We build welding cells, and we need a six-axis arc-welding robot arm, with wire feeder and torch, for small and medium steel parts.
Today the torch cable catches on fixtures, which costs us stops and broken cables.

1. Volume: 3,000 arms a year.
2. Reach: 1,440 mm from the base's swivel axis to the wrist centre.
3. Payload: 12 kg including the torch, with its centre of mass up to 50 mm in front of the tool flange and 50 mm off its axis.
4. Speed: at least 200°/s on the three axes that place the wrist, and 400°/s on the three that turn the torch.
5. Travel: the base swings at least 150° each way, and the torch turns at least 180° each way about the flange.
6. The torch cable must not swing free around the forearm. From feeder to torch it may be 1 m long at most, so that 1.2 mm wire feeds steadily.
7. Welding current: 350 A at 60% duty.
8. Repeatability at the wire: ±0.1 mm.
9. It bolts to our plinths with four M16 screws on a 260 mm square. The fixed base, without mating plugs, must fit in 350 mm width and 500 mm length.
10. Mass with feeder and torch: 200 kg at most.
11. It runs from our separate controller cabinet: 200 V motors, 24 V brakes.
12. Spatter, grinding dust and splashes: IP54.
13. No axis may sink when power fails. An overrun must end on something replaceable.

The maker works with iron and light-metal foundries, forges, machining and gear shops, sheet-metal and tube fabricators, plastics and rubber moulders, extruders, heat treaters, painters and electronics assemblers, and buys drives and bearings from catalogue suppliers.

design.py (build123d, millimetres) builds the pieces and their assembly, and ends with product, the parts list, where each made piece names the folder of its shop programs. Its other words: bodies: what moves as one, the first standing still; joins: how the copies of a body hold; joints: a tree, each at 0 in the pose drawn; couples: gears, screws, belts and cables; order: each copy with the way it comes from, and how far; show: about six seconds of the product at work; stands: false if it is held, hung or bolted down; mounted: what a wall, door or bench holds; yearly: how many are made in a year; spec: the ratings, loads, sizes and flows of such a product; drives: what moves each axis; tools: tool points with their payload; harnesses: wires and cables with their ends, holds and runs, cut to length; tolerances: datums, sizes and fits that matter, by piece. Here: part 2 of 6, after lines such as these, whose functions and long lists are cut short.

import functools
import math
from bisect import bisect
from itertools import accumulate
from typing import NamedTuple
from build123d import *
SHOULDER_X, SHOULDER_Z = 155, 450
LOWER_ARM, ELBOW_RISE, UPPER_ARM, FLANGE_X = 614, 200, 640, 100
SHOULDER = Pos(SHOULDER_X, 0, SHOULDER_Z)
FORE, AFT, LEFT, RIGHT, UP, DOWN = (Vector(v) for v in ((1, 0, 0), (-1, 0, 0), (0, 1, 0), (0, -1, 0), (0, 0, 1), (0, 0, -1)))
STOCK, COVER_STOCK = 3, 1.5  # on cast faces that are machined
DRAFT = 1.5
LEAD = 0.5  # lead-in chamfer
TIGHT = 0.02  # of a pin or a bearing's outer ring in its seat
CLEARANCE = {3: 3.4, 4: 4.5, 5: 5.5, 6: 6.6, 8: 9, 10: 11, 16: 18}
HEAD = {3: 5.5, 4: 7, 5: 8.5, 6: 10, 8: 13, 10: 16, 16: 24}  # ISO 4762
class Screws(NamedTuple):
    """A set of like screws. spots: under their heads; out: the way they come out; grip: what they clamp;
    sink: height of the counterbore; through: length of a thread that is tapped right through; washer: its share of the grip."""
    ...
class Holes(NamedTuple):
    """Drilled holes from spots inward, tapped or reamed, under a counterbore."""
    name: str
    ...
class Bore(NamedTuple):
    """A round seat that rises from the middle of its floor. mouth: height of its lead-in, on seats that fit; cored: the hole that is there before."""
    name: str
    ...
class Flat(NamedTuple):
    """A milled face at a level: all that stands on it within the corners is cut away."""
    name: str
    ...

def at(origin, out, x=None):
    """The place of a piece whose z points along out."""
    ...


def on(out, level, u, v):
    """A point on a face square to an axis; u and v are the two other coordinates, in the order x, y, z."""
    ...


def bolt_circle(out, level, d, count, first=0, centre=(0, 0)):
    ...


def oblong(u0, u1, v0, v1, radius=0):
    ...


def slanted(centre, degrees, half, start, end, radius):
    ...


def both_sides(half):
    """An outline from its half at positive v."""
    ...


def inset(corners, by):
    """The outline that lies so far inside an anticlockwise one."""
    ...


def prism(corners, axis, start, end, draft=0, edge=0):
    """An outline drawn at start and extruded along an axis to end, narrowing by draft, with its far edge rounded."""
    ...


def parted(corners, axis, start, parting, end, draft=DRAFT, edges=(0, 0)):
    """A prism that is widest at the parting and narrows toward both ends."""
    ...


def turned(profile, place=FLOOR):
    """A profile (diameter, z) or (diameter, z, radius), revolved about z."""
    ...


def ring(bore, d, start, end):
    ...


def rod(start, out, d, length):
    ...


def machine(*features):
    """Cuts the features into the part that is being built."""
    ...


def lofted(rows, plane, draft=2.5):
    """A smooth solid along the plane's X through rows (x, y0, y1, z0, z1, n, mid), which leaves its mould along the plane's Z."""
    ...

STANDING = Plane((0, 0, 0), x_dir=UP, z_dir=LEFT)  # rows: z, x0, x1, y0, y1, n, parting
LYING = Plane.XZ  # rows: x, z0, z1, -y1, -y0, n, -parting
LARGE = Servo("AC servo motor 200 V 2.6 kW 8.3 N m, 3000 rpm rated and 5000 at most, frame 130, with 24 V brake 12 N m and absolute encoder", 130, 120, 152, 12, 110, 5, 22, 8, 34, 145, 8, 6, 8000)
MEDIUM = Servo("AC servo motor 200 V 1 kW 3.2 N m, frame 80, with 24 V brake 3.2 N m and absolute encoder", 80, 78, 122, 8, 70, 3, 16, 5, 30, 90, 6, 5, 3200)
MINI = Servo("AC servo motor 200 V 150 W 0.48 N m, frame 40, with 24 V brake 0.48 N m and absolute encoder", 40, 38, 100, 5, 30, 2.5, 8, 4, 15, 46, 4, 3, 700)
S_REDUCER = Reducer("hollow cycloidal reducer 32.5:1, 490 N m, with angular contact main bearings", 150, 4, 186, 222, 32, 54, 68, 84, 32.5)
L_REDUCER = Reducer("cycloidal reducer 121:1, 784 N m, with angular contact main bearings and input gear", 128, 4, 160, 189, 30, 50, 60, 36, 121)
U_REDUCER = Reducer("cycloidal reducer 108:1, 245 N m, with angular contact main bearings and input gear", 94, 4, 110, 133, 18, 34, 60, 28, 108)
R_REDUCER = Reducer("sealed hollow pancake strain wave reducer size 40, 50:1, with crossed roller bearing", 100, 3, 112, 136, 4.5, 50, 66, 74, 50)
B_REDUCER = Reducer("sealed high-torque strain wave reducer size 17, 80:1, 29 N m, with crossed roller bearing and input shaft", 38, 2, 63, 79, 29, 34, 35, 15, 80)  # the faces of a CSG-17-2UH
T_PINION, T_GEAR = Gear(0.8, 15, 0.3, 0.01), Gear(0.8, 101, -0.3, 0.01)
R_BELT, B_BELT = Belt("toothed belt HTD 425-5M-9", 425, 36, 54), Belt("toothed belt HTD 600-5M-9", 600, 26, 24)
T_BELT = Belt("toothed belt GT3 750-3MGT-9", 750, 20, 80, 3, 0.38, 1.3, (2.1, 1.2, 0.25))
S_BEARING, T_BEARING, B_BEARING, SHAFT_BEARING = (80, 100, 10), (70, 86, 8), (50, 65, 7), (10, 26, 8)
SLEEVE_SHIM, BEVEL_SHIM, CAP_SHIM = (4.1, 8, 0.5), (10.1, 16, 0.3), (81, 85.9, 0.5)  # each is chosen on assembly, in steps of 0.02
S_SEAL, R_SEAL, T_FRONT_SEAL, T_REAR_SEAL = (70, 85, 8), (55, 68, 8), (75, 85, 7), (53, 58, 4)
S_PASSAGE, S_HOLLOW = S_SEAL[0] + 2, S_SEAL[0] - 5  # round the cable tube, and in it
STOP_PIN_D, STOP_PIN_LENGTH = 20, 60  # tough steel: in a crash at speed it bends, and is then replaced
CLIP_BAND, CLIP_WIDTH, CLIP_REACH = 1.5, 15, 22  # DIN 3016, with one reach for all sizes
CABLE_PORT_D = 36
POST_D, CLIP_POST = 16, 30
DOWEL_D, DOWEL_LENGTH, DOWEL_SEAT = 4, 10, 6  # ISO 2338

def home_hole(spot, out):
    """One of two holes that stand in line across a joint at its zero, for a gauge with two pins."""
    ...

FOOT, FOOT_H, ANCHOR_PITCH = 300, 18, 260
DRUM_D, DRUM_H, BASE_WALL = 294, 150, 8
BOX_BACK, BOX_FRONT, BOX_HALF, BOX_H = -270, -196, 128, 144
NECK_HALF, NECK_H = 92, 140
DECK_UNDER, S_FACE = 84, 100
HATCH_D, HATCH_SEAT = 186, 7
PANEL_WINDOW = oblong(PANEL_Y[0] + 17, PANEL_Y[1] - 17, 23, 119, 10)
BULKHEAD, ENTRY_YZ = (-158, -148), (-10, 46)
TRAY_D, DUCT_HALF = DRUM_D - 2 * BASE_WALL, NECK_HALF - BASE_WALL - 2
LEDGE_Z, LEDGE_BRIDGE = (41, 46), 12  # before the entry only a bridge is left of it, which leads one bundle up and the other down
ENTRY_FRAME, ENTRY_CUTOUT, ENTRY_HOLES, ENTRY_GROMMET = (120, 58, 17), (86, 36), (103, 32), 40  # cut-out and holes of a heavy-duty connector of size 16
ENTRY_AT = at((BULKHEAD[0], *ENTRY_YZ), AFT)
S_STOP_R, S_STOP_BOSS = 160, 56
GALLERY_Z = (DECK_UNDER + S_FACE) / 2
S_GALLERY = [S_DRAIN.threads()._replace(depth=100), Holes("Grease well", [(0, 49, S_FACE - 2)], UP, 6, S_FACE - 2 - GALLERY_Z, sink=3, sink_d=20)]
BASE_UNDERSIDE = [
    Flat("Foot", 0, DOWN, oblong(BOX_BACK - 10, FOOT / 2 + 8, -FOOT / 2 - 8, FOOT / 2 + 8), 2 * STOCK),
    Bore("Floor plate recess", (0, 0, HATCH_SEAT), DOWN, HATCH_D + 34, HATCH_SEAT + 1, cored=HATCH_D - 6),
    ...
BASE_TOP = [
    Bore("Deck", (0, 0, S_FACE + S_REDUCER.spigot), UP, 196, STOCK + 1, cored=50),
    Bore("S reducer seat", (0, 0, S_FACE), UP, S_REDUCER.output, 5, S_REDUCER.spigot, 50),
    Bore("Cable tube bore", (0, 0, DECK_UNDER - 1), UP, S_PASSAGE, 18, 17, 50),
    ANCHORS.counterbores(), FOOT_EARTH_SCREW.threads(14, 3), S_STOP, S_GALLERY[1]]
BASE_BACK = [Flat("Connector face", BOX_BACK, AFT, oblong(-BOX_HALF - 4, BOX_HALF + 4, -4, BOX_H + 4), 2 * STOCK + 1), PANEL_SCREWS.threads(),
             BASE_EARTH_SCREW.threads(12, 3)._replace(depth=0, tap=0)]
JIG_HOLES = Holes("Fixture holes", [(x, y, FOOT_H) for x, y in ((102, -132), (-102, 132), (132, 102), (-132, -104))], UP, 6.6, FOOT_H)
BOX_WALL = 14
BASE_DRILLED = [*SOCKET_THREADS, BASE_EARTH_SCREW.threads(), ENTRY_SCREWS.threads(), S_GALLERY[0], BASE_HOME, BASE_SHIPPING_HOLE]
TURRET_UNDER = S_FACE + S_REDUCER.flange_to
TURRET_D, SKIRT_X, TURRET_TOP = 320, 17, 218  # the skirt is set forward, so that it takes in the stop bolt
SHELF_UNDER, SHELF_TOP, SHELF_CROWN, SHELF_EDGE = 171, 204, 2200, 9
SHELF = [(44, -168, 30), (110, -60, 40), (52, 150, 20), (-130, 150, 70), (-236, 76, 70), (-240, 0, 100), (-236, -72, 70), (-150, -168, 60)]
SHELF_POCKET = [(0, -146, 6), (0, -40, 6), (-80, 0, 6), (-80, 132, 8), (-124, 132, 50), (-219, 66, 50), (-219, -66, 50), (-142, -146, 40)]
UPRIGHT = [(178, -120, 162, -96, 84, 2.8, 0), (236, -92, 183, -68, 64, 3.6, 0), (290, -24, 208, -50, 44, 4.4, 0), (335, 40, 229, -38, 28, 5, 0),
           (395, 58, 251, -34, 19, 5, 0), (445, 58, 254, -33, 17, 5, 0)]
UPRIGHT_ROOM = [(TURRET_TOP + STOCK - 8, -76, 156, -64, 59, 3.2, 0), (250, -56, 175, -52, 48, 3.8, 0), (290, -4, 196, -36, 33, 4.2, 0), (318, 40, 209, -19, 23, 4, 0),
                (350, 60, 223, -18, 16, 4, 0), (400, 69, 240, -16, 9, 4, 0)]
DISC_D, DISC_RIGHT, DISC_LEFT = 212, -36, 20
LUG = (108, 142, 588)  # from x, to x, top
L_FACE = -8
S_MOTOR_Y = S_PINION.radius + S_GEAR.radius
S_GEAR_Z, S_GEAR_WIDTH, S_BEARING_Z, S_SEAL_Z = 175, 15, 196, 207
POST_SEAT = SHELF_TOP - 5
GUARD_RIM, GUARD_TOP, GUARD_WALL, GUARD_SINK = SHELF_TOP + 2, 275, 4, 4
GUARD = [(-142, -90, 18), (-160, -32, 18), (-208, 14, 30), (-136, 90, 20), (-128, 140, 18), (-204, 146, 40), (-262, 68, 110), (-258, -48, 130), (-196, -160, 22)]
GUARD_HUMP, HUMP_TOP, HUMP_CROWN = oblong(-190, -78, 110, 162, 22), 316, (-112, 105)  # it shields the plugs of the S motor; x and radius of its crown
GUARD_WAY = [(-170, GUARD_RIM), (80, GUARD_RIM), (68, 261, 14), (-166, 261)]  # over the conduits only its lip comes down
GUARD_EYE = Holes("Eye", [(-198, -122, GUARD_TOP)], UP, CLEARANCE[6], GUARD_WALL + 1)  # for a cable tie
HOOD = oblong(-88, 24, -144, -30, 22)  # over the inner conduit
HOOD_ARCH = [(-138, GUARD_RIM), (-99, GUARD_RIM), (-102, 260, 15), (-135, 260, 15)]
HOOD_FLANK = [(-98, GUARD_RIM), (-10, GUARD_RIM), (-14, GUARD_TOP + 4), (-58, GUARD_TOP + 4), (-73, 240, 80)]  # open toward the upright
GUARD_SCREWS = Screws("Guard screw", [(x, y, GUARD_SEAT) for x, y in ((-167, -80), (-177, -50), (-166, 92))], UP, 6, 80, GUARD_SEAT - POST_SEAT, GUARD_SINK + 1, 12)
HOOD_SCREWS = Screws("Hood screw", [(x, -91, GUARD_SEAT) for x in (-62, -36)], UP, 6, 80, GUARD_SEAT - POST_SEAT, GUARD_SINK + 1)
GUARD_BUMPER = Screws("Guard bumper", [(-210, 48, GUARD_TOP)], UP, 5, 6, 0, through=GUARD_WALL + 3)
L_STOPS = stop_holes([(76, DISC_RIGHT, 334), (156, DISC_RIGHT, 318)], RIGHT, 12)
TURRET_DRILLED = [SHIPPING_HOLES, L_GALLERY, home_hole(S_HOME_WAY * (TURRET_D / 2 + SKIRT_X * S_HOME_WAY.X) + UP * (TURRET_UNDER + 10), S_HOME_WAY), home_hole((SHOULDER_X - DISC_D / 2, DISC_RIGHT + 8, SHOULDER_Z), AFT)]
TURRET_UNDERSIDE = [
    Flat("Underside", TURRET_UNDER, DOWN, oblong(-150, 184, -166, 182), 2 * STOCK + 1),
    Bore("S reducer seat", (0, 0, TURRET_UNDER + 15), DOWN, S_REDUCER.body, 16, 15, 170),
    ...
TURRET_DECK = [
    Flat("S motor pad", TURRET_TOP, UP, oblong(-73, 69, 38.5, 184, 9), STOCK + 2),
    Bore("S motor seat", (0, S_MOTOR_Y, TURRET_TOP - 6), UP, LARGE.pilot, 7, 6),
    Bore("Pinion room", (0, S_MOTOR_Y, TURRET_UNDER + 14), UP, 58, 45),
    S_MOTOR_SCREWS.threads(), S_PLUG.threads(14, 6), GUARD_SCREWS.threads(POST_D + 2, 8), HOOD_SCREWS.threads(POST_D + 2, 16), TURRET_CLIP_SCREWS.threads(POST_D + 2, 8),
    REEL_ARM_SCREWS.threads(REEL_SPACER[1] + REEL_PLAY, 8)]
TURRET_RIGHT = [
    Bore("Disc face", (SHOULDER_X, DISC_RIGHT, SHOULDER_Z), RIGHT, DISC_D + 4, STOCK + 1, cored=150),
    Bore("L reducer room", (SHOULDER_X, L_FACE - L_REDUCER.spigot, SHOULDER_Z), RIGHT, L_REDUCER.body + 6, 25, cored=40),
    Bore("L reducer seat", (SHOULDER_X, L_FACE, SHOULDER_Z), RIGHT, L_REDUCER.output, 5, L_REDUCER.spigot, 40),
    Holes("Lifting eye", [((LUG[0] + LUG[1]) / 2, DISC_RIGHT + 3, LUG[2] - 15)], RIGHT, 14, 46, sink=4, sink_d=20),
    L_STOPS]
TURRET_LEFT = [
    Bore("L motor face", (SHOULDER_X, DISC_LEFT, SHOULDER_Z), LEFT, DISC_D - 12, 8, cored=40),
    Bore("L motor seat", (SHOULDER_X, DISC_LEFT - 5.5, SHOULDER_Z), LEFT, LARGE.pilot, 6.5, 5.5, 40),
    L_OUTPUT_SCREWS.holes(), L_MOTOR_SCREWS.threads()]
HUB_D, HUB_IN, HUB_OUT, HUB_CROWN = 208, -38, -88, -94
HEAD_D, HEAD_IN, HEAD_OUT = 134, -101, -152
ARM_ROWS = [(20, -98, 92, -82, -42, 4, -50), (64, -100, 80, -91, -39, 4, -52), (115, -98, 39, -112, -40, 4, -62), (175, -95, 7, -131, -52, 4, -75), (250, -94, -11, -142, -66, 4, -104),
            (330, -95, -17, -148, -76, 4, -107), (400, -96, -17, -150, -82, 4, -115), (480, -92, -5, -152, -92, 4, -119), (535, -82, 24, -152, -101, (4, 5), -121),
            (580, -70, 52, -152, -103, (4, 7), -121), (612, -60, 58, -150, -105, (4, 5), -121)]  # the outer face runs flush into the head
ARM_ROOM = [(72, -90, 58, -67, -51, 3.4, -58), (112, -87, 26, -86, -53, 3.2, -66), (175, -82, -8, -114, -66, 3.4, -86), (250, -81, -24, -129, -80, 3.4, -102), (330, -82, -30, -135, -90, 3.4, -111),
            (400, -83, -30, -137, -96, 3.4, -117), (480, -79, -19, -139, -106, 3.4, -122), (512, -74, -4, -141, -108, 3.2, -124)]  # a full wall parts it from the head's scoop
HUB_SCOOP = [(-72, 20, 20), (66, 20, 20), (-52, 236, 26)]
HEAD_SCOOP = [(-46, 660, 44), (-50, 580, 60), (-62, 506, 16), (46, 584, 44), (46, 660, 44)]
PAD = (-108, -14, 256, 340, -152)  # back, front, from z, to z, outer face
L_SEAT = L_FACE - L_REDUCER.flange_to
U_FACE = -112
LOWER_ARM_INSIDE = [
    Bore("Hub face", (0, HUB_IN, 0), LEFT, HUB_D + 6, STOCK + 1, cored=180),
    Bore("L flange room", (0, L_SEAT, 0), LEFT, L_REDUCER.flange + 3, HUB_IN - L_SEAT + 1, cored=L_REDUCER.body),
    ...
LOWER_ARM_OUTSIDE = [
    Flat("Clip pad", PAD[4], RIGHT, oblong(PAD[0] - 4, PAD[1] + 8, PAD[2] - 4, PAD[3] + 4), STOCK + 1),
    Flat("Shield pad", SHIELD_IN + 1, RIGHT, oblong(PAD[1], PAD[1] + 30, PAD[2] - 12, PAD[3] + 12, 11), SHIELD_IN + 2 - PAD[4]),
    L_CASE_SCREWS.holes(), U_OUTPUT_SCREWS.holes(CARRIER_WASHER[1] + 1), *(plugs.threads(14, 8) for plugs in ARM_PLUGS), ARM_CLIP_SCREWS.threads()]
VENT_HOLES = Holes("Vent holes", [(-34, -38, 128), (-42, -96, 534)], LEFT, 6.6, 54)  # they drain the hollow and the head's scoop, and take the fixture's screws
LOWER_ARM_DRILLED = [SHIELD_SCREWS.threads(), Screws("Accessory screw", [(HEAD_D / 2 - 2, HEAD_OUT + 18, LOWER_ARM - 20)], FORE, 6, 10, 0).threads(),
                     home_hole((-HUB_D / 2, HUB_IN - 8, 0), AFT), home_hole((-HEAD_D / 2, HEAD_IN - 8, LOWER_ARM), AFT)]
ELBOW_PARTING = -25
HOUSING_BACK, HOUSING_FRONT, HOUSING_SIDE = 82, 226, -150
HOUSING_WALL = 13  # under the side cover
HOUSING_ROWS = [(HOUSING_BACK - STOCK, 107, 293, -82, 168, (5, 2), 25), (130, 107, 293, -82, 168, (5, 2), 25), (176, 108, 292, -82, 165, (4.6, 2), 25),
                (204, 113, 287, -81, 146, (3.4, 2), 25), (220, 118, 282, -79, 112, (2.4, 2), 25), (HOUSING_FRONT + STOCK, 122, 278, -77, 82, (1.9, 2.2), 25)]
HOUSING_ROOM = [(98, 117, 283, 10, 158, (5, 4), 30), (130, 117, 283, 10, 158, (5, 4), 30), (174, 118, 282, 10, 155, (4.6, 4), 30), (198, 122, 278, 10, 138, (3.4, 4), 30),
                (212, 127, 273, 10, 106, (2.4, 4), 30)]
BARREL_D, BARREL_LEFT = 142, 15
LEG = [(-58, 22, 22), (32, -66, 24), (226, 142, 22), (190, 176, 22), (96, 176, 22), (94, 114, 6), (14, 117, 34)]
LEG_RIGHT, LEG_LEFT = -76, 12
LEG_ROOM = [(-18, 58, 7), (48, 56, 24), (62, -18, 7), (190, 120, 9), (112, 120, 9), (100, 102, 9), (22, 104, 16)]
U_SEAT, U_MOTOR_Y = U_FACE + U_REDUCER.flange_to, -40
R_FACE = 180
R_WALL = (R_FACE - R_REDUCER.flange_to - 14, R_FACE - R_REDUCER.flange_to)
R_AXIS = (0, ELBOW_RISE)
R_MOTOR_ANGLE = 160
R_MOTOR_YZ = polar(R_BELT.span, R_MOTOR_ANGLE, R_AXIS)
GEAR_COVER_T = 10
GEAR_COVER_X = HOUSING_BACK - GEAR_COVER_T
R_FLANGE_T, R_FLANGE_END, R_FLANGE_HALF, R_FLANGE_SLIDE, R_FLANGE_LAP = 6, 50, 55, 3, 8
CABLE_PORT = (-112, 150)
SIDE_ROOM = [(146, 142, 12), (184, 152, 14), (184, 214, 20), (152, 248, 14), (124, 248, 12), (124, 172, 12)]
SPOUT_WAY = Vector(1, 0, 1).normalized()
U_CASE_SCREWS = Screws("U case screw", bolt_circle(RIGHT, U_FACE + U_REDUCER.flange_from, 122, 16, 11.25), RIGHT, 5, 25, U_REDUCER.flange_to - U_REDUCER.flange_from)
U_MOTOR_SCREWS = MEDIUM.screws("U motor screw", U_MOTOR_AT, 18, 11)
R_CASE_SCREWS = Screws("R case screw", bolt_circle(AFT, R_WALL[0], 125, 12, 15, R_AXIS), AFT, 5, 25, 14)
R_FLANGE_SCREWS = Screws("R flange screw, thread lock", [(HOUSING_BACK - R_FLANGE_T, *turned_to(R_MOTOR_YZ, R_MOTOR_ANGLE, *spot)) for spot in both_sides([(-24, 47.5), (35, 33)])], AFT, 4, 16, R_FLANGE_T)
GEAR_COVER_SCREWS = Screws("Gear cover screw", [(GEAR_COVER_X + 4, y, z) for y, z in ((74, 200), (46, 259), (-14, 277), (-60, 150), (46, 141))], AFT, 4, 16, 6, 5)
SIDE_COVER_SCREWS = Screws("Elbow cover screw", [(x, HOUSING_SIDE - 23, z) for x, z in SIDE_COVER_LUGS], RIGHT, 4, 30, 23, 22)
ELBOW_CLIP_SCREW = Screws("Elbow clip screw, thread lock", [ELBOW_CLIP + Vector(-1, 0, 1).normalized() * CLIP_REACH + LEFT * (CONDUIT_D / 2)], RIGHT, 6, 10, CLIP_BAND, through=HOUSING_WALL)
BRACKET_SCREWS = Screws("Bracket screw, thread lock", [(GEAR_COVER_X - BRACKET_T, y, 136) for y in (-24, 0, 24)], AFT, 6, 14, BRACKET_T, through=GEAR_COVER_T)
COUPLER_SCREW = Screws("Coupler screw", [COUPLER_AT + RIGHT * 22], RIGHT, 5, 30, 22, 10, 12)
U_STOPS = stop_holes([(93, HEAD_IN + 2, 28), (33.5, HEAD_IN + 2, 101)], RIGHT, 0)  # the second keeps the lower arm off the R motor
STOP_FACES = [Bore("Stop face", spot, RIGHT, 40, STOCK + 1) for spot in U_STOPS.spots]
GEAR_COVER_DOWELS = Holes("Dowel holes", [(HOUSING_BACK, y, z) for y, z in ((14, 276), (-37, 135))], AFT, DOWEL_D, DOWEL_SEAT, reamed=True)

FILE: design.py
ELBOW_RIGHT = [
    Flat("Cover face", HOUSING_SIDE, RIGHT, oblong(72, 216, 112, 290), STOCK + 1),
    Bore("U reducer face", (0, U_SEAT, 0), RIGHT, BARREL_D + 4, STOCK + 1, cored=90),
    Bore("U reducer seat", (0, U_SEAT + 27, 0), RIGHT, U_REDUCER.body, 28, 27, 60),
    U_CASE_SCREWS.threads(), U_MOTOR_SCREWS.threads_from_behind(), SIDE_COVER_SCREWS.threads(), ELBOW_CLIP_SCREW.threads(), *STOP_FACES, U_STOPS, COUPLER_SCREW.threads(18, 4)]
ELBOW_LEFT = [
    Flat("U motor face", U_MOTOR_Y, LEFT, oblong(-43, 43, -43, 43, 11), STOCK + 4),
    Bore("U motor seat", (0, U_MOTOR_Y - 12, 0), LEFT, MEDIUM.pilot, 13, 12, 60)]
ELBOW_BACK = [
    Flat("Gear cover face", HOUSING_BACK, AFT, oblong(-172, 100, 121, 312, 11), STOCK + 1),
    GEAR_COVER_SCREWS.threads(), R_FLANGE_SCREWS.threads(), GEAR_COVER_DOWELS]
ELBOW_FRONT = [
    Bore("Front face", (HOUSING_FRONT, -8, ELBOW_RISE), FORE, 186, STOCK + 1, cored=110),
    Bore("R flange room", (R_WALL[1], *R_AXIS), FORE, R_REDUCER.flange + 2, HOUSING_FRONT - R_WALL[1] + 1, cored=104),
    Bore("R reducer seat", (R_WALL[0] - 1, *R_AXIS), FORE, R_REDUCER.body, 16, 15, 104),
    Bore("Screw face", (R_WALL[0], *R_AXIS), AFT, 135, 6, cored=106)]
GEAR_COVER_FIELD = oblong(-84, 88, 112, 298)
GEAR_COVER_INSIDE = [
    Flat("Joint face", HOUSING_BACK, FORE, GEAR_COVER_FIELD, STOCK),
    Flat("Lap", HOUSING_BACK - R_FLANGE_T - 0.3, FORE, slanted(R_MOTOR_YZ, R_MOTOR_ANGLE, R_FLANGE_HALF + 0.5, -R_FLANGE_END - R_FLANGE_SLIDE - 1, -30, 6), R_FLANGE_T + 0.5),  # it gets liquid sealant
    GEAR_COVER_DOWELS.facing(0.05)]
GEAR_COVER_OUTSIDE = [
    Flat("Bracket face", GEAR_COVER_X, AFT, GEAR_COVER_FIELD, STOCK),
    Bore("Tube passage", (HOUSING_BACK + 0.5, *R_AXIS), AFT, R_SEAL[0] + 4, GEAR_COVER_T + 1.5, cored=50),
    Bore("R seal seat", (GEAR_COVER_X + R_SEAL[2], *R_AXIS), AFT, R_SEAL[1], R_SEAL[2] + 1, R_SEAL[2], 56),
    GEAR_COVER_SCREWS.counterbores()]
GEAR_COVER_HOLES = [GEAR_COVER_SCREWS.holes(), BRACKET_SCREWS.threads()]
SIDE_COVER_INSIDE = [Flat("Rim", HOUSING_SIDE, LEFT, oblong(60, 204, 92, 280), STOCK)]
SIDE_COVER_OUTSIDE = [SIDE_COVER_SCREWS.holes()]

# ---------------------------------------------------------------- Upper arm
CHEEK = [(282, -13, 30), (535, -24, 100), (606, -55, 80), (695, -55, 54), (695, 49.5, 54), (420, 84, 400), (260, 90, 26)]
BELT_ROOM = [CHEEK[0], (505, -22.7, 100), (574, -41, 80), *CHEEK[2:]]  # the rim follows this inside, and so stays 4 clear of the T belt
CHEEK_FACE, CHEEK_FLOOR, FORK_HALF, RIM = 82, 73, 66, 12
COVER_H, COVER_WALL = 18, 3.5
CREASE, CREASE_LEAN, COVER_FALL = (318, 30), 20, 6  # behind the crease the cover falls away by so many degrees
ROOT_POCKETS = [(240, 26), (256, 4)]
ROOT_D, TUBE_D, HOLLOW = 124, 92, 50
FORK_ROOT, THROAT = 448, 318  # from the throat to the fork the arm is open underneath
FORK = both_sides([(720, FORK_HALF, 0), (FORK_ROOT, FORK_HALF, 44)])
MOTOR_Z, MOTOR_PLATE_T = 46, 4
B_MOTOR_X, T_MOTOR_X = (UPPER_ARM - math.sqrt(belt.span ** 2 - MOTOR_Z ** 2) for belt in (B_BELT, T_BELT))
MOTOR_ROOM = [(290, -6, 20), (492, -14, 10), (492, 66, 10), (430, 75, 60), (270, 81, 17)]
MOTOR_PLATE, PLATE_SLOT = oblong(-44, 44, -29, 22.5, 8), 36
WINDOW_D = 44  # a hand hole for the plugs of the motor opposite
B_FACE = B_REDUCER.flange_from - CHEEK_FLOOR
# The outer ring of the B support bearing is pressed in against a shoulder, and shut in by a retainer
B_BEARING_Y, B_BEARING_SHOULDER, RETAINER_D, RETAINER_T = FORK_HALF + 2, B_BEARING[1] - 4, 81, 2
RETAINER_Y = B_BEARING_Y + B_BEARING[2]
RETAINER_AT = at((UPPER_ARM, RETAINER_Y, 0), LEFT)
GUIDE_D, GUIDE_X, GUIDE_EDGE = 52, (R_FACE + 8, FORK_ROOT + 2), -6  # the tube that walls the torch cable off from the motors; beyond the throat it is cut open up to its edge
GUIDE_WINDOW = oblong(206, 298, -9, 15, 11)
WINDOW_WAY = (Vector(212, -14, 3), Vector(282, -32, 5))  # of the wrist motors' conduit, from inside the tube to outside it
MOUTH_D, MOUTH_X, SADDLE_X, RAIL_H = TUBE_D - 16, (FORK_ROOT - 12, FORK_ROOT + 8), (THROAT - 16, THROAT + 2), 16  # the rubber frame between this tube and the casting
B_AT = at((UPPER_ARM, B_FACE, 0), RIGHT)
B_MOTOR_AT = at((B_MOTOR_X, -CHEEK_FLOOR, MOTOR_Z), RIGHT, AFT)
T_MOTOR_AT = at((T_MOTOR_X, CHEEK_FLOOR, MOTOR_Z), LEFT, AFT)
BELT_Y = CHEEK_FLOOR + 10
COVER_HOLES = [(273, 60), (310, 82), (380, 79), (450, 73.5), (525, 64.5), (612, 53.5), (683, 24), (669.5, -39), (590, -41), (502, -17), (445, -14), (355, -10), (296, -5)]

R_OUTPUT_SCREWS = Screws("R output screw", bolt_circle(FORE, R_FACE + 18, 66, 12, 15), FORE, 5, 25, 18)
R_PULLEY_SCREWS = Screws("R pulley screw", bolt_circle(UP, 8, 66, 8), UP, 3, 12, 5, 10)
WRIST_CLIP_SCREW = Screws("Wrist clip screw, thread lock", [(353, 8 + CLIP_BAND - CHEEK_FLOOR, 31)], LEFT, 6, 8, CLIP_BAND, through=8 + COVER_STOCK)
B_CASE_SCREWS = Screws("B case screw", bolt_circle(RIGHT, B_FACE - B_REDUCER.flange_to, 71, 8, 22.5, (UPPER_ARM, 0)), RIGHT, 4, 12, 5, through=CHEEK_FLOOR - FORK_HALF)
B_PLUGS = Screws("B grease plug", bolt_circle(RIGHT, B_FACE - B_REDUCER.flange_to, 52, 2, 90, (UPPER_ARM, 0)), RIGHT, 4, 4, 0, through=5)
RETAINER_SCREWS = Screws("Retainer screw, thread lock", bolt_circle(UP, RETAINER_T, 73, 4, 45), UP, 3, 8, RETAINER_T, through=RETAINER_Y - FORK_HALF).moved(RETAINER_AT)
B_MOTOR_SCREWS = MINI.screws("B motor screw", B_MOTOR_AT, 10, MOTOR_PLATE_T)
T_MOTOR_SCREWS = MINI.screws("T motor screw", T_MOTOR_AT, 10, MOTOR_PLATE_T)
B_PLATE_SCREWS = Screws("B plate screw, thread lock", [(B_MOTOR_X + x, -CHEEK_FLOOR - MOTOR_PLATE_T, MOTOR_Z) for x in (-PLATE_SLOT, PLATE_SLOT)], RIGHT, 4, 12, MOTOR_PLATE_T, through=9)
T_PLATE_SCREWS = Screws("T plate screw, thread lock", [(T_MOTOR_X + x, CHEEK_FLOOR + MOTOR_PLATE_T, MOTOR_Z) for x in (-PLATE_SLOT, PLATE_SLOT)], LEFT, 4, 12, MOTOR_PLATE_T, through=9)
RIGHT_COVER_SCREWS, LEFT_COVER_SCREWS = (Screws(name, [on(out, out.Y * (CHEEK_FACE + 8), *p) for p in COVER_HOLES], out, 4, 16, 8, COVER_H - 6)
                                         for name, out in (("Right cover screw", RIGHT), ("Left cover screw", LEFT)))
CHEEK_FIELD = oblong(252, 704, -64, 98)
UPPER_ARM_GATE = Vector(540, CHEEK_FLOOR, 20)
CHEEK_HOLES = [Holes("Fixture holes", [on(out, out.Y * CHEEK_FACE, *p) for p in ((312, 6), (440, 6), (287, 65))], out, 6.6, 20) for out in (RIGHT, LEFT)]  # they open into the sealed motor room only
WINDOWS = [Bore("Hand hole", on(out, out.Y * (CHEEK_FLOOR - 10), x, 40), out, WINDOW_D, 13, cored=WINDOW_D - 2 * STOCK) for out, x in ((RIGHT, 322), (LEFT, 424))]
UPPER_ARM_HOMES = [home_hole((HOUSING_FRONT + 8, ROOT_D / 2 + 0.5, 0), LEFT), home_hole((UPPER_ARM, CHEEK_FLOOR, 57), UP)]


def motor_window(x, out):
    """The pad of a motor plate and the opening that the plate shuts."""
    return [Flat("Motor pad", out.Y * CHEEK_FLOOR, out, oblong(x - 50, x + 50, MOTOR_Z - 31, MOTOR_Z + 23, 11), 10),
            Flat("Motor window", out.Y * (CHEEK_FLOOR - 10), out, oblong(x - 27, x + 27, MOTOR_Z - 25, MOTOR_Z + 20.5, 7), 10)]


UPPER_ARM_RIGHT = [
    Flat("Cover face", -CHEEK_FACE, RIGHT, CHEEK_FIELD, STOCK + 1),
    *motor_window(B_MOTOR_X, RIGHT), WINDOWS[0],
    Bore("B reducer face", (UPPER_ARM, -CHEEK_FLOOR, 0), RIGHT, B_REDUCER.flange + 2, 10, cored=50),
    Bore("B reducer seat", (UPPER_ARM, 1 - FORK_HALF, 0), RIGHT, B_REDUCER.body, 9, 8, 50),
    B_CASE_SCREWS.threads(), B_PLATE_SCREWS.threads(), RIGHT_COVER_SCREWS.threads(), WRIST_CLIP_SCREW.threads_from_behind()]
UPPER_ARM_LEFT = [
    Flat("Cover face", CHEEK_FACE, LEFT, CHEEK_FIELD, STOCK + 1),
    *motor_window(T_MOTOR_X, LEFT), WINDOWS[1],
    Bore("Gate", UPPER_ARM_GATE, LEFT, 38, 10),
    Bore("Support bearing face", (UPPER_ARM, RETAINER_Y, 0), LEFT, RETAINER_D + 1, STOCK + 1, cored=50),
    Bore("Support bearing shoulder", (UPPER_ARM, FORK_HALF - 1, 0), LEFT, B_BEARING_SHOULDER, RETAINER_Y - FORK_HALF + 2, cored=50),
    Bore("Support bearing seat", (UPPER_ARM, B_BEARING_Y, 0), LEFT, B_BEARING[1] - TIGHT, B_BEARING[2] + 1, B_BEARING[2], 56),
    T_PLATE_SCREWS.threads(), LEFT_COVER_SCREWS.threads(), RETAINER_SCREWS.threads()]
UPPER_ARM_ROOT = [
    Bore("Root face", (R_FACE - R_REDUCER.spigot, 0, 0), AFT, ROOT_D + 6, STOCK + 1, cored=44),
    Bore("R reducer seat", (R_FACE, 0, 0), AFT, R_REDUCER.output, 4, R_REDUCER.spigot, 44),
    Bore("Cable tube seat", (R_FACE + 14, 0, 0), AFT, R_SEAL[0], 15, 14, 44),
    Bore("Cable way", (R_FACE + 22, 0, 0), AFT, GUIDE_D + 1, 9, cored=44),
    Bore("Screw face", (R_FACE + R_OUTPUT_SCREWS.grip, 0, 0), FORE, MOUTH_D + 2, 6, cored=GUIDE_D),
    R_OUTPUT_SCREWS.holes_from_behind()]

# ---------------------------------------------------------------- Wrist
WRIST_HALF, SLOT_HALF, EAR_D = FORK_HALF - 2, HOLLOW / 2, 92
WRIST_FRONT, CAP_FRONT, SLOT_END = 66, 85, 37
# The collar and the cap have a lug at each corner, a pad for the T zero on top, and a chin.
COLLAR_X, WRIST_LUG, LUG_R, WRIST_PAD, WRIST_CHIN = 48, (53, 42), 11, 56, -68
WRIST_SECTION = [(y, z, r) for z, y, r in both_sides([(WRIST_PAD, 18, 5), (EAR_D / 2 + 1, 27, 5), (EAR_D / 2 + 1, 36, 5), (WRIST_LUG[1] + LUG_R, 43, 8), (WRIST_LUG[1] + LUG_R, WRIST_HALF, 8),
                                                      (-WRIST_LUG[1] - LUG_R, WRIST_HALF, 8), (-WRIST_LUG[1] - LUG_R, 44, 5), (WRIST_CHIN, 34, 7)])]
EAR = both_sides([(COLLAR_X + 4, EAR_D / 2, 0), (-26, EAR_D / 2, 12), (-EAR_D / 2 - 1, 20, 12)])
EAR_BEVEL, EAR_BOSS = (40, 26), (8, 40, 51)  # (y, z) where the ears' bevels start; (x, y, top) of the boss on each
T_PINION_Y = T_PINION.radius + T_GEAR.radius
T_TEETH, T_BEARING_X = (52, 62), 64
CAP_NIP = 0.02  # the shim is chosen so that the cap clamps the bearing's outer ring by this much
SLEEVE_D, SLEEVE_X, ECCENTRIC = 30, (21, 51.5), 0.6  # turning the sleeve in its slots moves the pinion 0.075 toward the ring gear or away
SLEEVE_EAR, SLEEVE_EAR_T, SLEEVE_SLOT = 20, 3, 5
SLEEVE_AT = at((0, T_PINION_Y, -ECCENTRIC), FORE, UP)
JOURNAL_Y, JOURNAL_PILOT = (WRIST_HALF - 2, CHEEK_FLOOR + 6.5), 38
# The B output screws are driven through six holes in the floor of the bevel room; the grease presses the cap seal down on this floor
CAP_SEAL_D, CAP_SEAL_H, CAP_SEAL_Y = 37, 4, SLOT_HALF + 2.5
# Grease goes from its plug through the bevels, along this gallery to the spur mesh and the T bearing, and out at the drain plug
T_GALLERY = Holes("Grease gallery", [(T_TEETH[0] - 4, 34.5, -16.5)], FORE, 5, T_TEETH[0] - 4)
TOOL_PILOT, TOOL_CIRCLE = 62, 56

B_OUTPUT_SCREWS = Screws("B output screw", bolt_circle(LEFT, B_FACE + 9, 27, 6), LEFT, 5, 16, 9)
JOURNAL_SCREWS = Screws("Journal screw", bolt_circle(LEFT, WRIST_HALF + 12, 44, 8, 22.5)[1:7], LEFT, 3, 20, 12, 4)
CAP_SCREWS = Screws("Wrist cap screw", [(CAP_FRONT - 6, y * WRIST_LUG[0], z * WRIST_LUG[1]) for y in (-1, 1) for z in (-1, 1)], FORE, 5, 25, CAP_FRONT - 6 - WRIST_FRONT, 7)
T_GEAR_SCREWS = Screws("Ring gear screw", bolt_circle(AFT, T_TEETH[0] + 3.3, 63, 8), AFT, 3, 16, 10.8, 3.5)
SLEEVE_SCREWS = Screws("Sleeve screw, thread lock", [(x, 0, SLEEVE_X[1]) for x in (-SLEEVE_EAR, SLEEVE_EAR)], UP, 4, 12, SLEEVE_EAR_T + SLEEVE_SHIM[2]).moved(SLEEVE_AT)
T_PLUGS = [Screws("T grease plug", [Vector(EAR_BOSS) + DOWN * 1.5], UP, 6, 6, 0), Screws("T drain plug", [(57, 0, WRIST_PAD - 1.5)], UP, 6, 6, 0, through=13.5)]
WRIST_HOME, CAP_HOME, FLANGE_HOME = (home_hole(spot, UP) for spot in ((0, WRIST_HALF - 7, 45), (CAP_FRONT - 10, 0, WRIST_PAD), (CAP_FRONT + 7, 0, 38)))
CAP_FIELD = oblong(-70, 70, WRIST_CHIN - 6, WRIST_PAD + 6)
WRIST_RIGHT = [
    Flat("Right ear", -WRIST_HALF, RIGHT, oblong(-52, 74, -57, 57), STOCK + 2),
    Bore("B reducer room", (0, B_FACE - B_REDUCER.spigot, 0), RIGHT, B_REDUCER.body + 3, 23),
    Bore("B reducer seat", (0, B_FACE, 0), RIGHT, B_REDUCER.output, 3, B_REDUCER.spigot),
    B_OUTPUT_SCREWS.holes_from_behind()]
WRIST_LEFT = [
    Flat("Left ear", WRIST_HALF, LEFT, oblong(-52, 74, -57, 57), STOCK + 2),
    Bore("Journal seat", (0, CAP_SEAL_Y + CAP_SEAL_H + LEAD, 0), LEFT, JOURNAL_PILOT, WRIST_HALF - CAP_SEAL_Y - CAP_SEAL_H + LEAD, WRIST_HALF - CAP_SEAL_Y - CAP_SEAL_H - LEAD),
    B_OUTPUT_SCREWS.holes(HEAD[5] + 1)._replace(depth=0, sink=CAP_SEAL_Y + 1 - B_FACE - B_OUTPUT_SCREWS.grip),
    JOURNAL_SCREWS.threads()]
CAP_SEAL_SEAT = Bore("Cap seal seat", (0, CAP_SEAL_Y, 0), LEFT, CAP_SEAL_D, CAP_SEAL_H + 1, CAP_SEAL_H + LEAD)
WRIST_FACE = [
    Flat("Cap face", WRIST_FRONT, FORE, CAP_FIELD, STOCK + 2),
    Bore("Cable passage", (SLOT_END - 16, 0, 0), FORE, T_REAR_SEAL[0] + 1, 46),
    Bore("Ring gear room", (T_TEETH[0] - 4, 0, 0), FORE, 83, 19, cored=50),
    Bore("Rear seal seat", (T_TEETH[0] - 4 - T_REAR_SEAL[2], 0, 0), FORE, T_REAR_SEAL[1], 5, T_REAR_SEAL[2], 50),
    Bore("Bearing register", (T_BEARING_X, 0, 0), FORE, T_BEARING[1], 3, WRIST_FRONT - T_BEARING_X, 78),
    Bore("Pinion sleeve seat", (0.5, T_PINION_Y, -ECCENTRIC), FORE, SLEEVE_D, WRIST_FRONT + 0.5, WRIST_FRONT - 0.5),
    Flat("Sleeve ear room", T_TEETH[0] - 4, FORE, oblong(T_PINION_Y - 11, T_PINION_Y + 11, -SLEEVE_EAR - 8, SLEEVE_EAR + 7, 9), 19),
    SLEEVE_SCREWS.threads(), CAP_SCREWS.threads(), T_GALLERY]
WRIST_TOP = [T_PLUGS[0].threads(8, 3)._replace(depth=35.5), T_PLUGS[1].threads(8, 3), WRIST_HOME]
CAP_INSIDE = [
    Flat("Joint face", WRIST_FRONT, AFT, CAP_FIELD, STOCK),
    Bore("Flange passage", (CAP_FRONT - T_FRONT_SEAL[2] + 1, 0, 0), AFT, 81, 14, cored=72),
    Bore("T bearing seat", (T_BEARING_X + T_BEARING[2] + CAP_SHIM[2] - CAP_NIP, 0, 0), AFT, T_BEARING[1], 7.5, 6 + CAP_SHIM[2] - CAP_NIP, 78)]
CAP_OUTSIDE = [Bore("Front seal seat", (CAP_FRONT - T_FRONT_SEAL[2], 0, 0), FORE, T_FRONT_SEAL[1], 8, T_FRONT_SEAL[2], 72), CAP_SCREWS.holes()]

# ---------------------------------------------------------------- Torch
ADAPTER_D, ADAPTER_X = 96, (88, 112)
SENSOR_D, SENSOR_X, NOSE_D, SENSOR_NOSE = 82, 126, 48, 148
TORCH_D, TORCH_X = 32, (152, 262)
CLAMP_X, CLAMP_HALF, WEB_Y, WEB_HALF = (180, 228), 24, (-32, -22), 15
CLAMP_GAP, CLAMP_BACK = 0.5, 22  # of each half, from the axis
NECK_D, NECK_CORNER, NECK_BEND, NECK_RADIUS = 14, 301, 31, 50
NOZZLE_D, NOZZLE = 17, (43, 134)  # from the corner
NOZZLE_WAY = Vector(math.cos(math.radians(NECK_BEND)), 0, -math.sin(math.radians(NECK_BEND)))

TOOL_DOWEL = Holes("Dowel hole", [(0, TOOL_CIRCLE / 2, FLANGE_X)], UP, DOWEL_D, DOWEL_SEAT, reamed=True)
ADAPTER_DOWEL = Holes("Dowel hole", [(0, TOOL_CIRCLE / 2, ADAPTER_X[1])], UP, DOWEL_D + 0.1, ADAPTER_X[1] - FLANGE_X + 0.5)  # the pilot centres and the pin only clocks
ADAPTER_PORT = Holes("Way to the home hole", [(FLANGE_HOME.spots[0].X, 0, ADAPTER_D / 2 + 0.5)], UP, CLEARANCE[4], 11)
ADAPTER_SCREWS = Screws("Adapter screw", bolt_circle(FORE, FLANGE_X + 6, TOOL_CIRCLE, 8, 22.5), FORE, 4, 12, 6, 7)
SENSOR_SCREWS = Screws("Sensor screw", bolt_circle(FORE, ADAPTER_X[1] + 9, 70, 4, 45), FORE, 4, 16, 9, 6, through=16)
HOLDER_SCREWS = Screws("Holder screw", [(x, WEB_Y[0] + 4, 0) for x in (SENSOR_X + 7, SENSOR_X + 17)], RIGHT, 4, 12, 4, 5, through=9)
CLAMP_SCREWS = Screws("Torch clamp screw", [(x, WEB_Y[0] + 5, z) for x in (CLAMP_X[0] + 10, CLAMP_X[1] - 10) for z in (-19.5, 19.5)], RIGHT, 4, 40, 27.5, 6)

CLAMP_SIDE_HOLES = Screws("Accessory screw", [(sum(CLAMP_X) / 2 + x, 14, CLAMP_HALF) for x in (-8, 8)], UP, 4, 6, 0).threads()
HOLDER_TOP = [Flat("Web", WEB_Y[1], LEFT, oblong(SENSOR_X - 14, CLAMP_X[0], -40, 40, 11), 23)]
HOLDER_BACK = [*(Flat("Web side", WEB_Y[1] + 0.5, RIGHT, oblong(SENSOR_X - 14, CLAMP_X[0], *sorted((side * WEB_HALF, side * 44)), 11), 11.5) for side in (1, -1)),
               HOLDER_SCREWS.holes(), CLAMP_SCREWS.holes()]
NOSE_SEAT = Bore("Sensor saddle", (SENSOR_NOSE + 0.5, 0, 0), AFT, NOSE_D, SENSOR_NOSE - SENSOR_X + 0.5, SENSOR_NOSE - SENSOR_X - 0.5)
# A pin in the floor of the seat enters a groove of the torch and clocks its neck, to 0.1 at the wire
TORCH_DOWEL = Holes("Dowel hole", [Vector(sum(CLAMP_X) / 2, -CLAMP_GAP, 0)], LEFT, DOWEL_D, TORCH_D / 2 - CLAMP_GAP + DOWEL_SEAT, reamed=True)
TORCH_PIN_AT = at((sum(CLAMP_X) / 2, -TORCH_D / 2, 0), LEFT)
SENSOR_SOCKET = Vector(TORCH_X[0] + 14, 22, 0)  # M8, sealed and screw-locking
TORCH_SEAT = [Bore("Torch seat", (CLAMP_X[0] - 0.5, 0, 0), FORE, TORCH_D, CLAMP_X[1] - CLAMP_X[0] + 1.5, CLAMP_X[1] - CLAMP_X[0] + 0.5)]


# ---------------------------------------------------------------- Castings: the outer form, the cores, and the machined piece
def drafted_slab(z0, z1, slope=1):
    """All between two heights at y = 0, thinning toward both sides."""
    lean = 300 * math.tan(math.radians(slope))
    return prism([(0, z0), (300, z0 + lean), (300, z1 - lean), (0, z1), (-300, z1 - lean), (-300, z0 + lean)], FORE, -400, 400)


def base_form():
    with BuildPart() as form:
        half = FOOT / 2
        add(prism(oblong(-half, half, -half, half, 12), UP, -STOCK, FOOT_H, DRAFT, 3))
        add(prism(oblong(BOX_FRONT - 20, -half + 20, 3 - BOX_HALF, BOX_HALF - 3, 6), UP, -STOCK, FOOT_H, DRAFT, 3))
        add(turned([(0, 4), (DRUM_D, 4), (DRUM_D - 8, DRUM_H, 2), (0, DRUM_H)]))
        fillet(form.edges(Select.NEW), 5)
        add(prism(oblong(BOX_FRONT - 20, -90, -NECK_HALF, NECK_HALF, 14), UP, 4, NECK_H, DRAFT, 12))
        add(prism(oblong(BOX_BACK - 2 * STOCK, BOX_FRONT, -BOX_HALF, BOX_HALF, 9), UP, -STOCK, BOX_H, 1, 5))
        fillet(form.edges(Select.NEW), 5)
        # the reducer's well, with a raised deck
        well, deck = DRUM_D - 8 - 2 * BASE_WALL, S_FACE + S_REDUCER.spigot + STOCK
        add(turned([(0, deck), (184, deck), (192, S_FACE - 3, 4), (well - 4, S_FACE - 3, 6), (well, DRUM_H + 1), (0, DRUM_H + 1)]), mode=Mode.SUBTRACT)
        add(prism(oblong(-12, 12, 86, well / 2 + 3, 3), UP, GALLERY_Z, S_FACE + 3, 8))  # a rib over the grease gallery
        for x, y, _ in JIG_HOLES.spots:  # room for the fixture's screw heads
            add(turned([(0, -STOCK), (22, -STOCK), (19, 7, 2), (0, 7)], Pos(x, y)), mode=Mode.SUBTRACT)
    return form.part


def tray_bay():
    """The room between the bulkhead and the loop tray."""
    under, over = LEDGE_Z
    side = [(DUCT_HALF, FOOT_H, 6), (DUCT_HALF, under, 3), (DUCT_HALF - 8, under, 2), (DUCT_HALF - 8, over, 2), (DUCT_HALF, over, 3), (DUCT_HALF, DECK_UNDER - STOCK - 2, 10)]
    with BuildPart() as bay:
        add(prism(side + [(-y, z, radius) for y, z, radius in reversed(side)], FORE, BULKHEAD[1], -60))
        add(turned([(0, under), (HATCH_D + 2 * LEDGE_BRIDGE, under, 2), (HATCH_D + 2 * LEDGE_BRIDGE, over, 2), (0, over)]), mode=Mode.SUBTRACT)
    return bay.part


def base_core():
    """The room for the cables, from the connector box to the foot of the tube."""
    with BuildPart() as core:
        roof, (under, over) = DECK_UNDER - STOCK, LEDGE_Z
        add(prism(oblong(BOX_FRONT - 30, -132, BASE_WALL - NECK_HALF, NECK_HALF - BASE_WALL, 10), UP, 9, NECK_H - BASE_WALL, DRAFT, 6))
        add([rod((0, 0, roof), UP, DRUM_D - 4, 60), rod((-S_STOP_R, 0, roof), UP, S_STOP_BOSS, 60)], mode=Mode.SUBTRACT)
        add(prism(oblong(-DUCT_HALF, DUCT_HALF, 10, roof - 2, 10), FORE, BOX_FRONT - 30, BULKHEAD[0]))
        add(prism(oblong(BULKHEAD[0], 0, -100, 100), UP, 0, roof + 6), mode=Mode.SUBTRACT)
        add(turned([(0, -30), (HATCH_D - 2, -30), (HATCH_D, -STOCK), (HATCH_D, FOOT_H, 3), (TRAY_D, FOOT_H, 6), (TRAY_D - 1, under, 4), (HATCH_D, under, 2), (HATCH_D, over, 2), (TRAY_D - 2, over, 4),
                    (TRAY_D - 4, roof + 6, 6), (190, roof + 6, 4), (176, roof), (S_PASSAGE - 8, roof), (S_PASSAGE - 10, S_FACE + 30), (0, S_FACE + 30)]))
        add(tray_bay())
        add(prism(oblong(-10, 10, 80, TRAY_D / 2 + 3, 3), UP, S_FACE, roof), mode=Mode.SUBTRACT)
        with BuildSketch(Plane(ENTRY_AT).offset(1)):
            RectangleRounded(*ENTRY_CUTOUT, 6)
        extrude(amount=BULKHEAD[0] - BULKHEAD[1] - 2)
        add(prism(oblong(BOX_BACK + BOX_WALL, BOX_FRONT - BASE_WALL, BASE_WALL - BOX_HALF, BOX_HALF - BASE_WALL, 8), UP, 9, BOX_H - BASE_WALL, 1, 4))
        add(prism(PANEL_WINDOW, FORE, BOX_BACK - 40, BOX_BACK + 20))
    return core.part


def make_base():
    with BuildPart() as base:
        add(base_form())
        add(base_core(), mode=Mode.SUBTRACT)
        machine(*BASE_UNDERSIDE, *BASE_TOP, *BASE_BACK, *BASE_DRILLED, JIG_HOLES)
        gallery = S_GALLERY[0]  # it ends in the drill's point
        add(turned([(0, 0), (gallery.d, 0), (0, 0.3 * gallery.d)], at(gallery.spots[0] + RIGHT * gallery.depth, RIGHT)), mode=Mode.SUBTRACT, clean=False)
    return base.part


def turret_form():
    under = TURRET_UNDER - 2 * STOCK
    with BuildPart() as form:
        add(prism(SHELF, UP, under, SHELF_TOP + 5))
        for z, radius in ((SHELF_TOP, -SHELF_CROWN), (SHELF_UNDER, 2 * SHELF_CROWN)):
            add(rod((-300, 0, z + radius), FORE, 2 * abs(radius), 500), mode=Mode.INTERSECT)
        faces = form.faces().sort_by(Axis.Z)
        fillet(faces[0].edges() + faces[-1].edges(), SHELF_EDGE)
        add(turned([(0, under - 1), (TURRET_D - 8, under - 1), (TURRET_D, 166, 30), (TURRET_D, 188, 20), (120, 212, 30), (0, 216)], Pos(SKIRT_X, 0) * Rot(0, 0, 180)))
        half = LARGE.frame / 2 + 5
        add(parted(oblong(-half - 2, half - 2, under - 8, TURRET_TOP + STOCK + 3, 6), LEFT, -30, 0, S_MOTOR_Y + half, 1, (0, 2)))
        add(drafted_slab(under, 700), mode=Mode.INTERSECT)
        add(lofted(UPRIGHT, STANDING))
        fillet(form.edges(Select.NEW), 8)
        right, left = DISC_RIGHT - STOCK, DISC_LEFT + STOCK
        add(turned([(0, right), (DISC_D - 3, right), (DISC_D, 0), (DISC_D - 3, left, 9), (0, left)], SHOULDER * at((0, 0, 0), LEFT, DOWN)))
        add(parted(oblong(LUG[0], LUG[1], SHOULDER_Z + 88, LUG[2], 7), LEFT, DISC_RIGHT + 2, 0, 8, 2, (3, 3)))
        # the reducer's recess and the shaft's hole
        floor = L_FACE - L_REDUCER.spigot - STOCK
        add(turned([(0, right - 1), (L_REDUCER.body, right - 1), (L_REDUCER.body - 3, floor, 4), (48, floor), (46, 0), (48, left + 1), (0, left + 1)], SHOULDER * at((0, 0, 0), LEFT)), mode=Mode.SUBTRACT)
    return form.part


def turret_window():
    """The opening of the upright toward the S motor and the cables."""
    floor = TURRET_TOP + STOCK
    return parted([(-150, floor - 1, 8), (84, floor - 1, 8), (84, 322, 30), (30, 372, 20), (-150, 372, 8)], LEFT, -22, 0, 90, 1, (6, 0))


def turret_cores():
    """The hollow of the upright; the gear room and the pocket under the shelf."""
    with BuildPart() as upper:
        add(lofted(UPRIGHT_ROOM, STANDING))
        add([prism(oblong(-100, 76, -100, 100), UP, 200, TURRET_TOP + STOCK + 1), rod((SHOULDER_X, -50, SHOULDER_Z), LEFT, DISC_D - 16, 100)], mode=Mode.SUBTRACT)
        add(turret_window())
        add([rod(spot, LEFT, 2 * STOP_PIN_D, L_STOPS.depth + 8) for spot in L_STOPS.spots], mode=Mode.SUBTRACT)
    with BuildPart() as lower:
        add(prism(SHELF_POCKET, UP, TURRET_UNDER - 12, SHELF_TOP - 14, DRAFT, 4))
        add(turned(ring(TURRET_D - 24, TURRET_D + 6, TURRET_UNDER - 9, SHELF_TOP), Pos(SKIRT_X, 0)), mode=Mode.SUBTRACT)  # the skirt goes all round
        add(prism(oblong(-60, 60, 60, 163, 10), UP, TURRET_UNDER - 12, SHELF_TOP - 12, DRAFT, 4))
        add(turned([(0, TURRET_UNDER - 12), (TURRET_D - 28, TURRET_UNDER - 12), (TURRET_D - 30, 178, 8), (0, 178)], Pos(SKIRT_X, 0)))
        add([rod((0, y, S_FACE), UP, d, 120) for y, d in ((0, 236), (S_MOTOR_Y, 78))], mode=Mode.SUBTRACT)  # the walls of the grease room
        add(rod((S_STOP_R, 0, S_FACE), UP, 48, 120), mode=Mode.SUBTRACT)
        add(rod((0, S_MOTOR_Y, TURRET_UNDER + 14 + STOCK), UP, 52, 56))
        roof = S_BEARING_Z
        add(turned([(0, TURRET_UNDER - 12), (178, TURRET_UNDER - 12), (176, roof + 1, 4), (126, roof + 1), (114, roof - STOCK), (75, roof - STOCK), (75, TURRET_TOP + 8), (0, TURRET_TOP + 8)]))
    return [upper.part, lower.part]


def make_turret():
    with BuildPart() as turret:
        add(turret_form())
        for core in turret_cores():
            add(core, mode=Mode.SUBTRACT)
        machine(*TURRET_UNDERSIDE, *TURRET_DECK, *TURRET_RIGHT, *TURRET_LEFT, *TURRET_DRILLED)
    return turret.part


def guard_bosses(screws):
    foot = POST_SEAT - COVER_STOCK
    return [turned([(0, foot), (POST_D - 1, foot), (POST_D + 3, GUARD_TOP - 2), (0, GUARD_TOP - 2)], Pos(x, y)) for x, y, _ in screws.spots]


def guard_feet(screws):
    return Holes("Boss faces", screws.threads().spots, DOWN, CLEARANCE[screws.size], 0, sink=STOCK, sink_d=POST_D + 2)


def guard_hump(within=0):
    x, radius = HUMP_CROWN
    with BuildPart() as hump:
        add(prism(inset(GUARD_HUMP, within), UP, GUARD_RIM, HUMP_TOP + 5, 3))
        add(prism([(x - radius + within, 0), (x + radius, 0), (x + radius, HUMP_TOP - within), (x - radius + within, HUMP_TOP - within, radius - within)], LEFT, 0, 200), mode=Mode.INTERSECT)
        roof = hump.faces().filter_by(lambda face: face.normal_at().Z > 0.5)
        fillet([edge for edge in roof.edges() if roof.edges().count(edge) == 1], 15 - within)
    return hump.part


def guard_room():
    with BuildPart() as room:
        add(prism(inset(GUARD, GUARD_WALL), UP, GUARD_RIM, GUARD_TOP - GUARD_WALL, 3, 8))
        add(guard_hump(GUARD_WALL))
        add(prism(GUARD_WAY, FORE, -300, -100) & prism(oblong(-280, -120, -200, 200), UP, GUARD_RIM, GUARD_TOP, 3))
        add(turned([(0, -GUARD_BUMPER.through), (12, -GUARD_BUMPER.through, 1), (16, 0), (0, 0)], Pos(GUARD_BUMPER.spots[0])), mode=Mode.SUBTRACT)
    return room.part


def guard_form():
    with BuildPart() as form:
        add(prism(GUARD, UP, GUARD_RIM, GUARD_TOP, 3, 12))
        add(guard_hump())
        add(guard_room(), mode=Mode.SUBTRACT)
        add(guard_bosses(GUARD_SCREWS))
    return form.part


def make_cable_guard():
    with BuildPart() as guard:
        add(guard_form())
        machine(guard_feet(GUARD_SCREWS), GUARD_SCREWS.holes(), GUARD_BUMPER.threads(), GUARD_EYE)
    return guard.part


def hood_room():
    with BuildPart() as room:
        add([prism(corners, FORE, -120, 60) for corners in (HOOD_ARCH, HOOD_FLANK)])
        add(prism(oblong(-100, 36, -200, 0), UP, GUARD_RIM, HUMP_TOP, 3), mode=Mode.INTERSECT)
        add(prism(inset(HOOD, GUARD_WALL), UP, GUARD_RIM, GUARD_TOP - GUARD_WALL, 3, 13))
    return room.part


def hood_form():
    with BuildPart() as form:
        add(prism(HOOD, UP, GUARD_RIM, GUARD_TOP, 3, 17))
        add(hood_room(), mode=Mode.SUBTRACT)
        add(guard_bosses(HOOD_SCREWS))
    return form.part


def make_conduit_hood():
    with BuildPart() as hood:
        add(hood_form())
        machine(guard_feet(HOOD_SCREWS), HOOD_SCREWS.holes())
    return hood.part


def lower_arm_form():
    hub, head = at((0, 0, 0), LEFT, UP), at((0, 0, LOWER_ARM), LEFT, DOWN)
    with BuildPart() as form:
        add(lofted(ARM_ROWS, STANDING))
        add(prism(inset(HUB_SCOOP, -10), LEFT, HUB_OUT - 72, HUB_OUT + 1, 8, 6), mode=Mode.SUBTRACT)
        fillet(form.edges(Select.NEW), 3)
        add(turned([(0, HUB_CROWN), (136, HUB_CROWN + 3, 8), (152, HUB_OUT, 3), (HUB_D - 3, HUB_OUT, 6), (HUB_D, ARM_ROWS[0][6]), (HUB_D - 2, HUB_IN + STOCK), (0, HUB_IN + STOCK)], hub))
        add(turned([(0, HEAD_OUT - 1), (HEAD_D - 4, HEAD_OUT - 1, 14), (HEAD_D, ARM_ROWS[-1][6]), (HEAD_D - 2, HEAD_IN + STOCK), (0, HEAD_IN + STOCK)], head))
        add(parted(oblong(PAD[0] - 1, PAD[1] + STOCK + 1, PAD[2], PAD[3], 8), LEFT, PAD[4] - STOCK, -106, -92, 2, (0, 6)))
        fillet(form.edges(Select.NEW), 4)
        add(prism(inset(HEAD_SCOOP, -4), LEFT, HEAD_OUT - 6, U_FACE - 14, 8, 5), mode=Mode.SUBTRACT)
        # the reducer's recess
        add(turned([(0, L_SEAT - 8), (L_REDUCER.body - 7, L_SEAT - 8, 3), (L_REDUCER.body - 5, L_SEAT + STOCK), (L_REDUCER.flange - 4, L_SEAT + STOCK, 3), (L_REDUCER.flange - 2, HUB_IN + 4), (0, HUB_IN + 4)], hub), mode=Mode.SUBTRACT)
    return form.part


def lower_arm_core():
    """The hollow of the arm; its prints leave two holes in the inner face."""
    with BuildPart() as core:
        add(lofted(ARM_ROOM, STANDING))
        fillet(core.faces().sort_by(Axis.Z)[-1].edges(), 4)
        add([rod((0, 0, 0), RIGHT, HUB_D + 6, 100), prism(inset(HUB_SCOOP, -18), LEFT, HUB_OUT - 72, HUB_OUT + 9, 8, 12)], mode=Mode.SUBTRACT)
        add(prism(oblong(PAD[0] + 9, -60, PAD[2] + 10, PAD[3] - 10, 8), LEFT, -102, PAD[4] + 18, 2, 5))
        for x, y, z in ((-47, -88, 196), (-53, -118, 446)):
            add(turned([(0, 0), (34, 0), (29, 62), (0, 62)], at((x, y, z), LEFT)))
    return core.part


def make_lower_arm():
    with BuildPart() as arm:
        add(lower_arm_form())
        add(lower_arm_core(), mode=Mode.SUBTRACT)
        machine(VENT_HOLES, *LOWER_ARM_INSIDE, *LOWER_ARM_OUTSIDE, *LOWER_ARM_DRILLED)
    return arm.part


def elbow_form():
    barrel = at((0, 0, 0), LEFT, SPOUT_WAY)
    with BuildPart() as form:
        add(lofted(HOUSING_ROWS, LYING))
        add(prism(oblong(0, 300, 0, 400), LEFT, HOUSING_SIDE - STOCK, -200), mode=Mode.SUBTRACT)
        add(parted(LEG, LEFT, LEG_RIGHT, ELBOW_PARTING - 0.5, LEG_LEFT, 2.5, (16, 16)))
        fillet(form.edges(Select.NEW), 8)
        add(turned([(0, U_SEAT - STOCK), (BARREL_D - 4, U_SEAT - STOCK), (BARREL_D, ELBOW_PARTING), (BARREL_D - 4, BARREL_LEFT, 9), (0, BARREL_LEFT)], barrel))
        under_cover = prism([(-110, 0), (0, 0), (0, 120), (ELBOW_PARTING, 120.5), (-110, 119)], FORE, 0, 130)  # the cutter of the gear cover's face passes over it
        for x, y, z in U_STOPS.spots:
            add(turned([(0, y - STOCK), (36, y - STOCK), (46, LEG_RIGHT + 2), (49, ELBOW_PARTING), (45, ELBOW_PARTING + 18, 14), (0, ELBOW_PARTING + 18)], at((x, 0, z), LEFT)) & under_cover)
            add(turned([(0, y - 4), (15, y - 4), (12, y + U_STOPS.depth - STOCK, 3), (0, y + U_STOPS.depth - STOCK)], at((x, 0, z), LEFT)), mode=Mode.SUBTRACT)
        # the reducer's recess
        add(turned([(0, U_SEAT - 4), (U_REDUCER.body - 5, U_SEAT - 4), (U_REDUCER.body - 8, U_SEAT + 24, 3), (0, U_SEAT + 24)], barrel), mode=Mode.SUBTRACT)
    return form.part


def elbow_cores():
    """The rooms of the R drive and the harness; those of the U motor and the leg."""
    with BuildPart() as roll:
        back, front = HOUSING_BACK - STOCK, HOUSING_FRONT + STOCK
        add(lofted(HOUSING_ROOM, LYING))
        add([rod((0, *R_AXIS), FORE, R_REDUCER.flange + 18, 300), prism(slanted(R_MOTOR_YZ, R_MOTOR_ANGLE, 49, -110, 70, 10), FORE, 0, 117), prism(oblong(0, 300, 0, 400), LEFT, HOUSING_SIDE + HOUSING_WALL, -200)], mode=Mode.SUBTRACT)
        add(turned([(0, back - 1), (137, back - 1), (136.5, R_WALL[0] - STOCK), (106, R_WALL[0] - STOCK), (106, R_WALL[1] + STOCK), (132, R_WALL[1] + STOCK, 3), (133, front + 1), (0, front + 1)], at((0, *R_AXIS), FORE)))
        add([rod(spot + AFT * STOCK, AFT, 17, spot.X - back - 2) for spot in R_CASE_SCREWS.spots])
        add(prism(slanted(R_MOTOR_YZ, R_MOTOR_ANGLE, 41, -100, 41, 40), FORE, back - 1, 109, 1, 4))
        add(turned([(0, back - 1), (CABLE_PORT_D, back - 1), (CABLE_PORT_D, 150, 12), (0, 150)], at((0, *CABLE_PORT), FORE)))
        add(prism(SIDE_ROOM, LEFT, HOUSING_SIDE - STOCK - 1, -110, 2))
    with BuildPart() as leg:
        add(parted(LEG_ROOM, LEFT, LEG_RIGHT + 13, ELBOW_PARTING, LEG_LEFT - 9, 2, (5, 5)))
        add(prism(oblong(116, 179, LEG_RIGHT + 12, -16, 6), UP, 110, 124))
        add([rod((0, U_SEAT, 0), LEFT, BARREL_D, 36), *(rod(spot, LEFT, 38, U_STOPS.depth + 12) for spot in U_STOPS.spots)], mode=Mode.SUBTRACT)
        add(prism(oblong(-45, 45, -45, 45, 12), LEFT, BARREL_LEFT + 1, U_MOTOR_Y + STOCK, DRAFT, 3))
        add(rod((0, U_SEAT + 24, 0), LEFT, MEDIUM.pilot - 6, 30))
        add(parted([(4, 40, 6), (42, -10, 6), (104, 44, 6), (66, 76, 6)], LEFT, U_MOTOR_Y + 4, ELBOW_PARTING + 1, LEG_LEFT - 11, 2, (4, 4)))
    return [roll.part, leg.part]
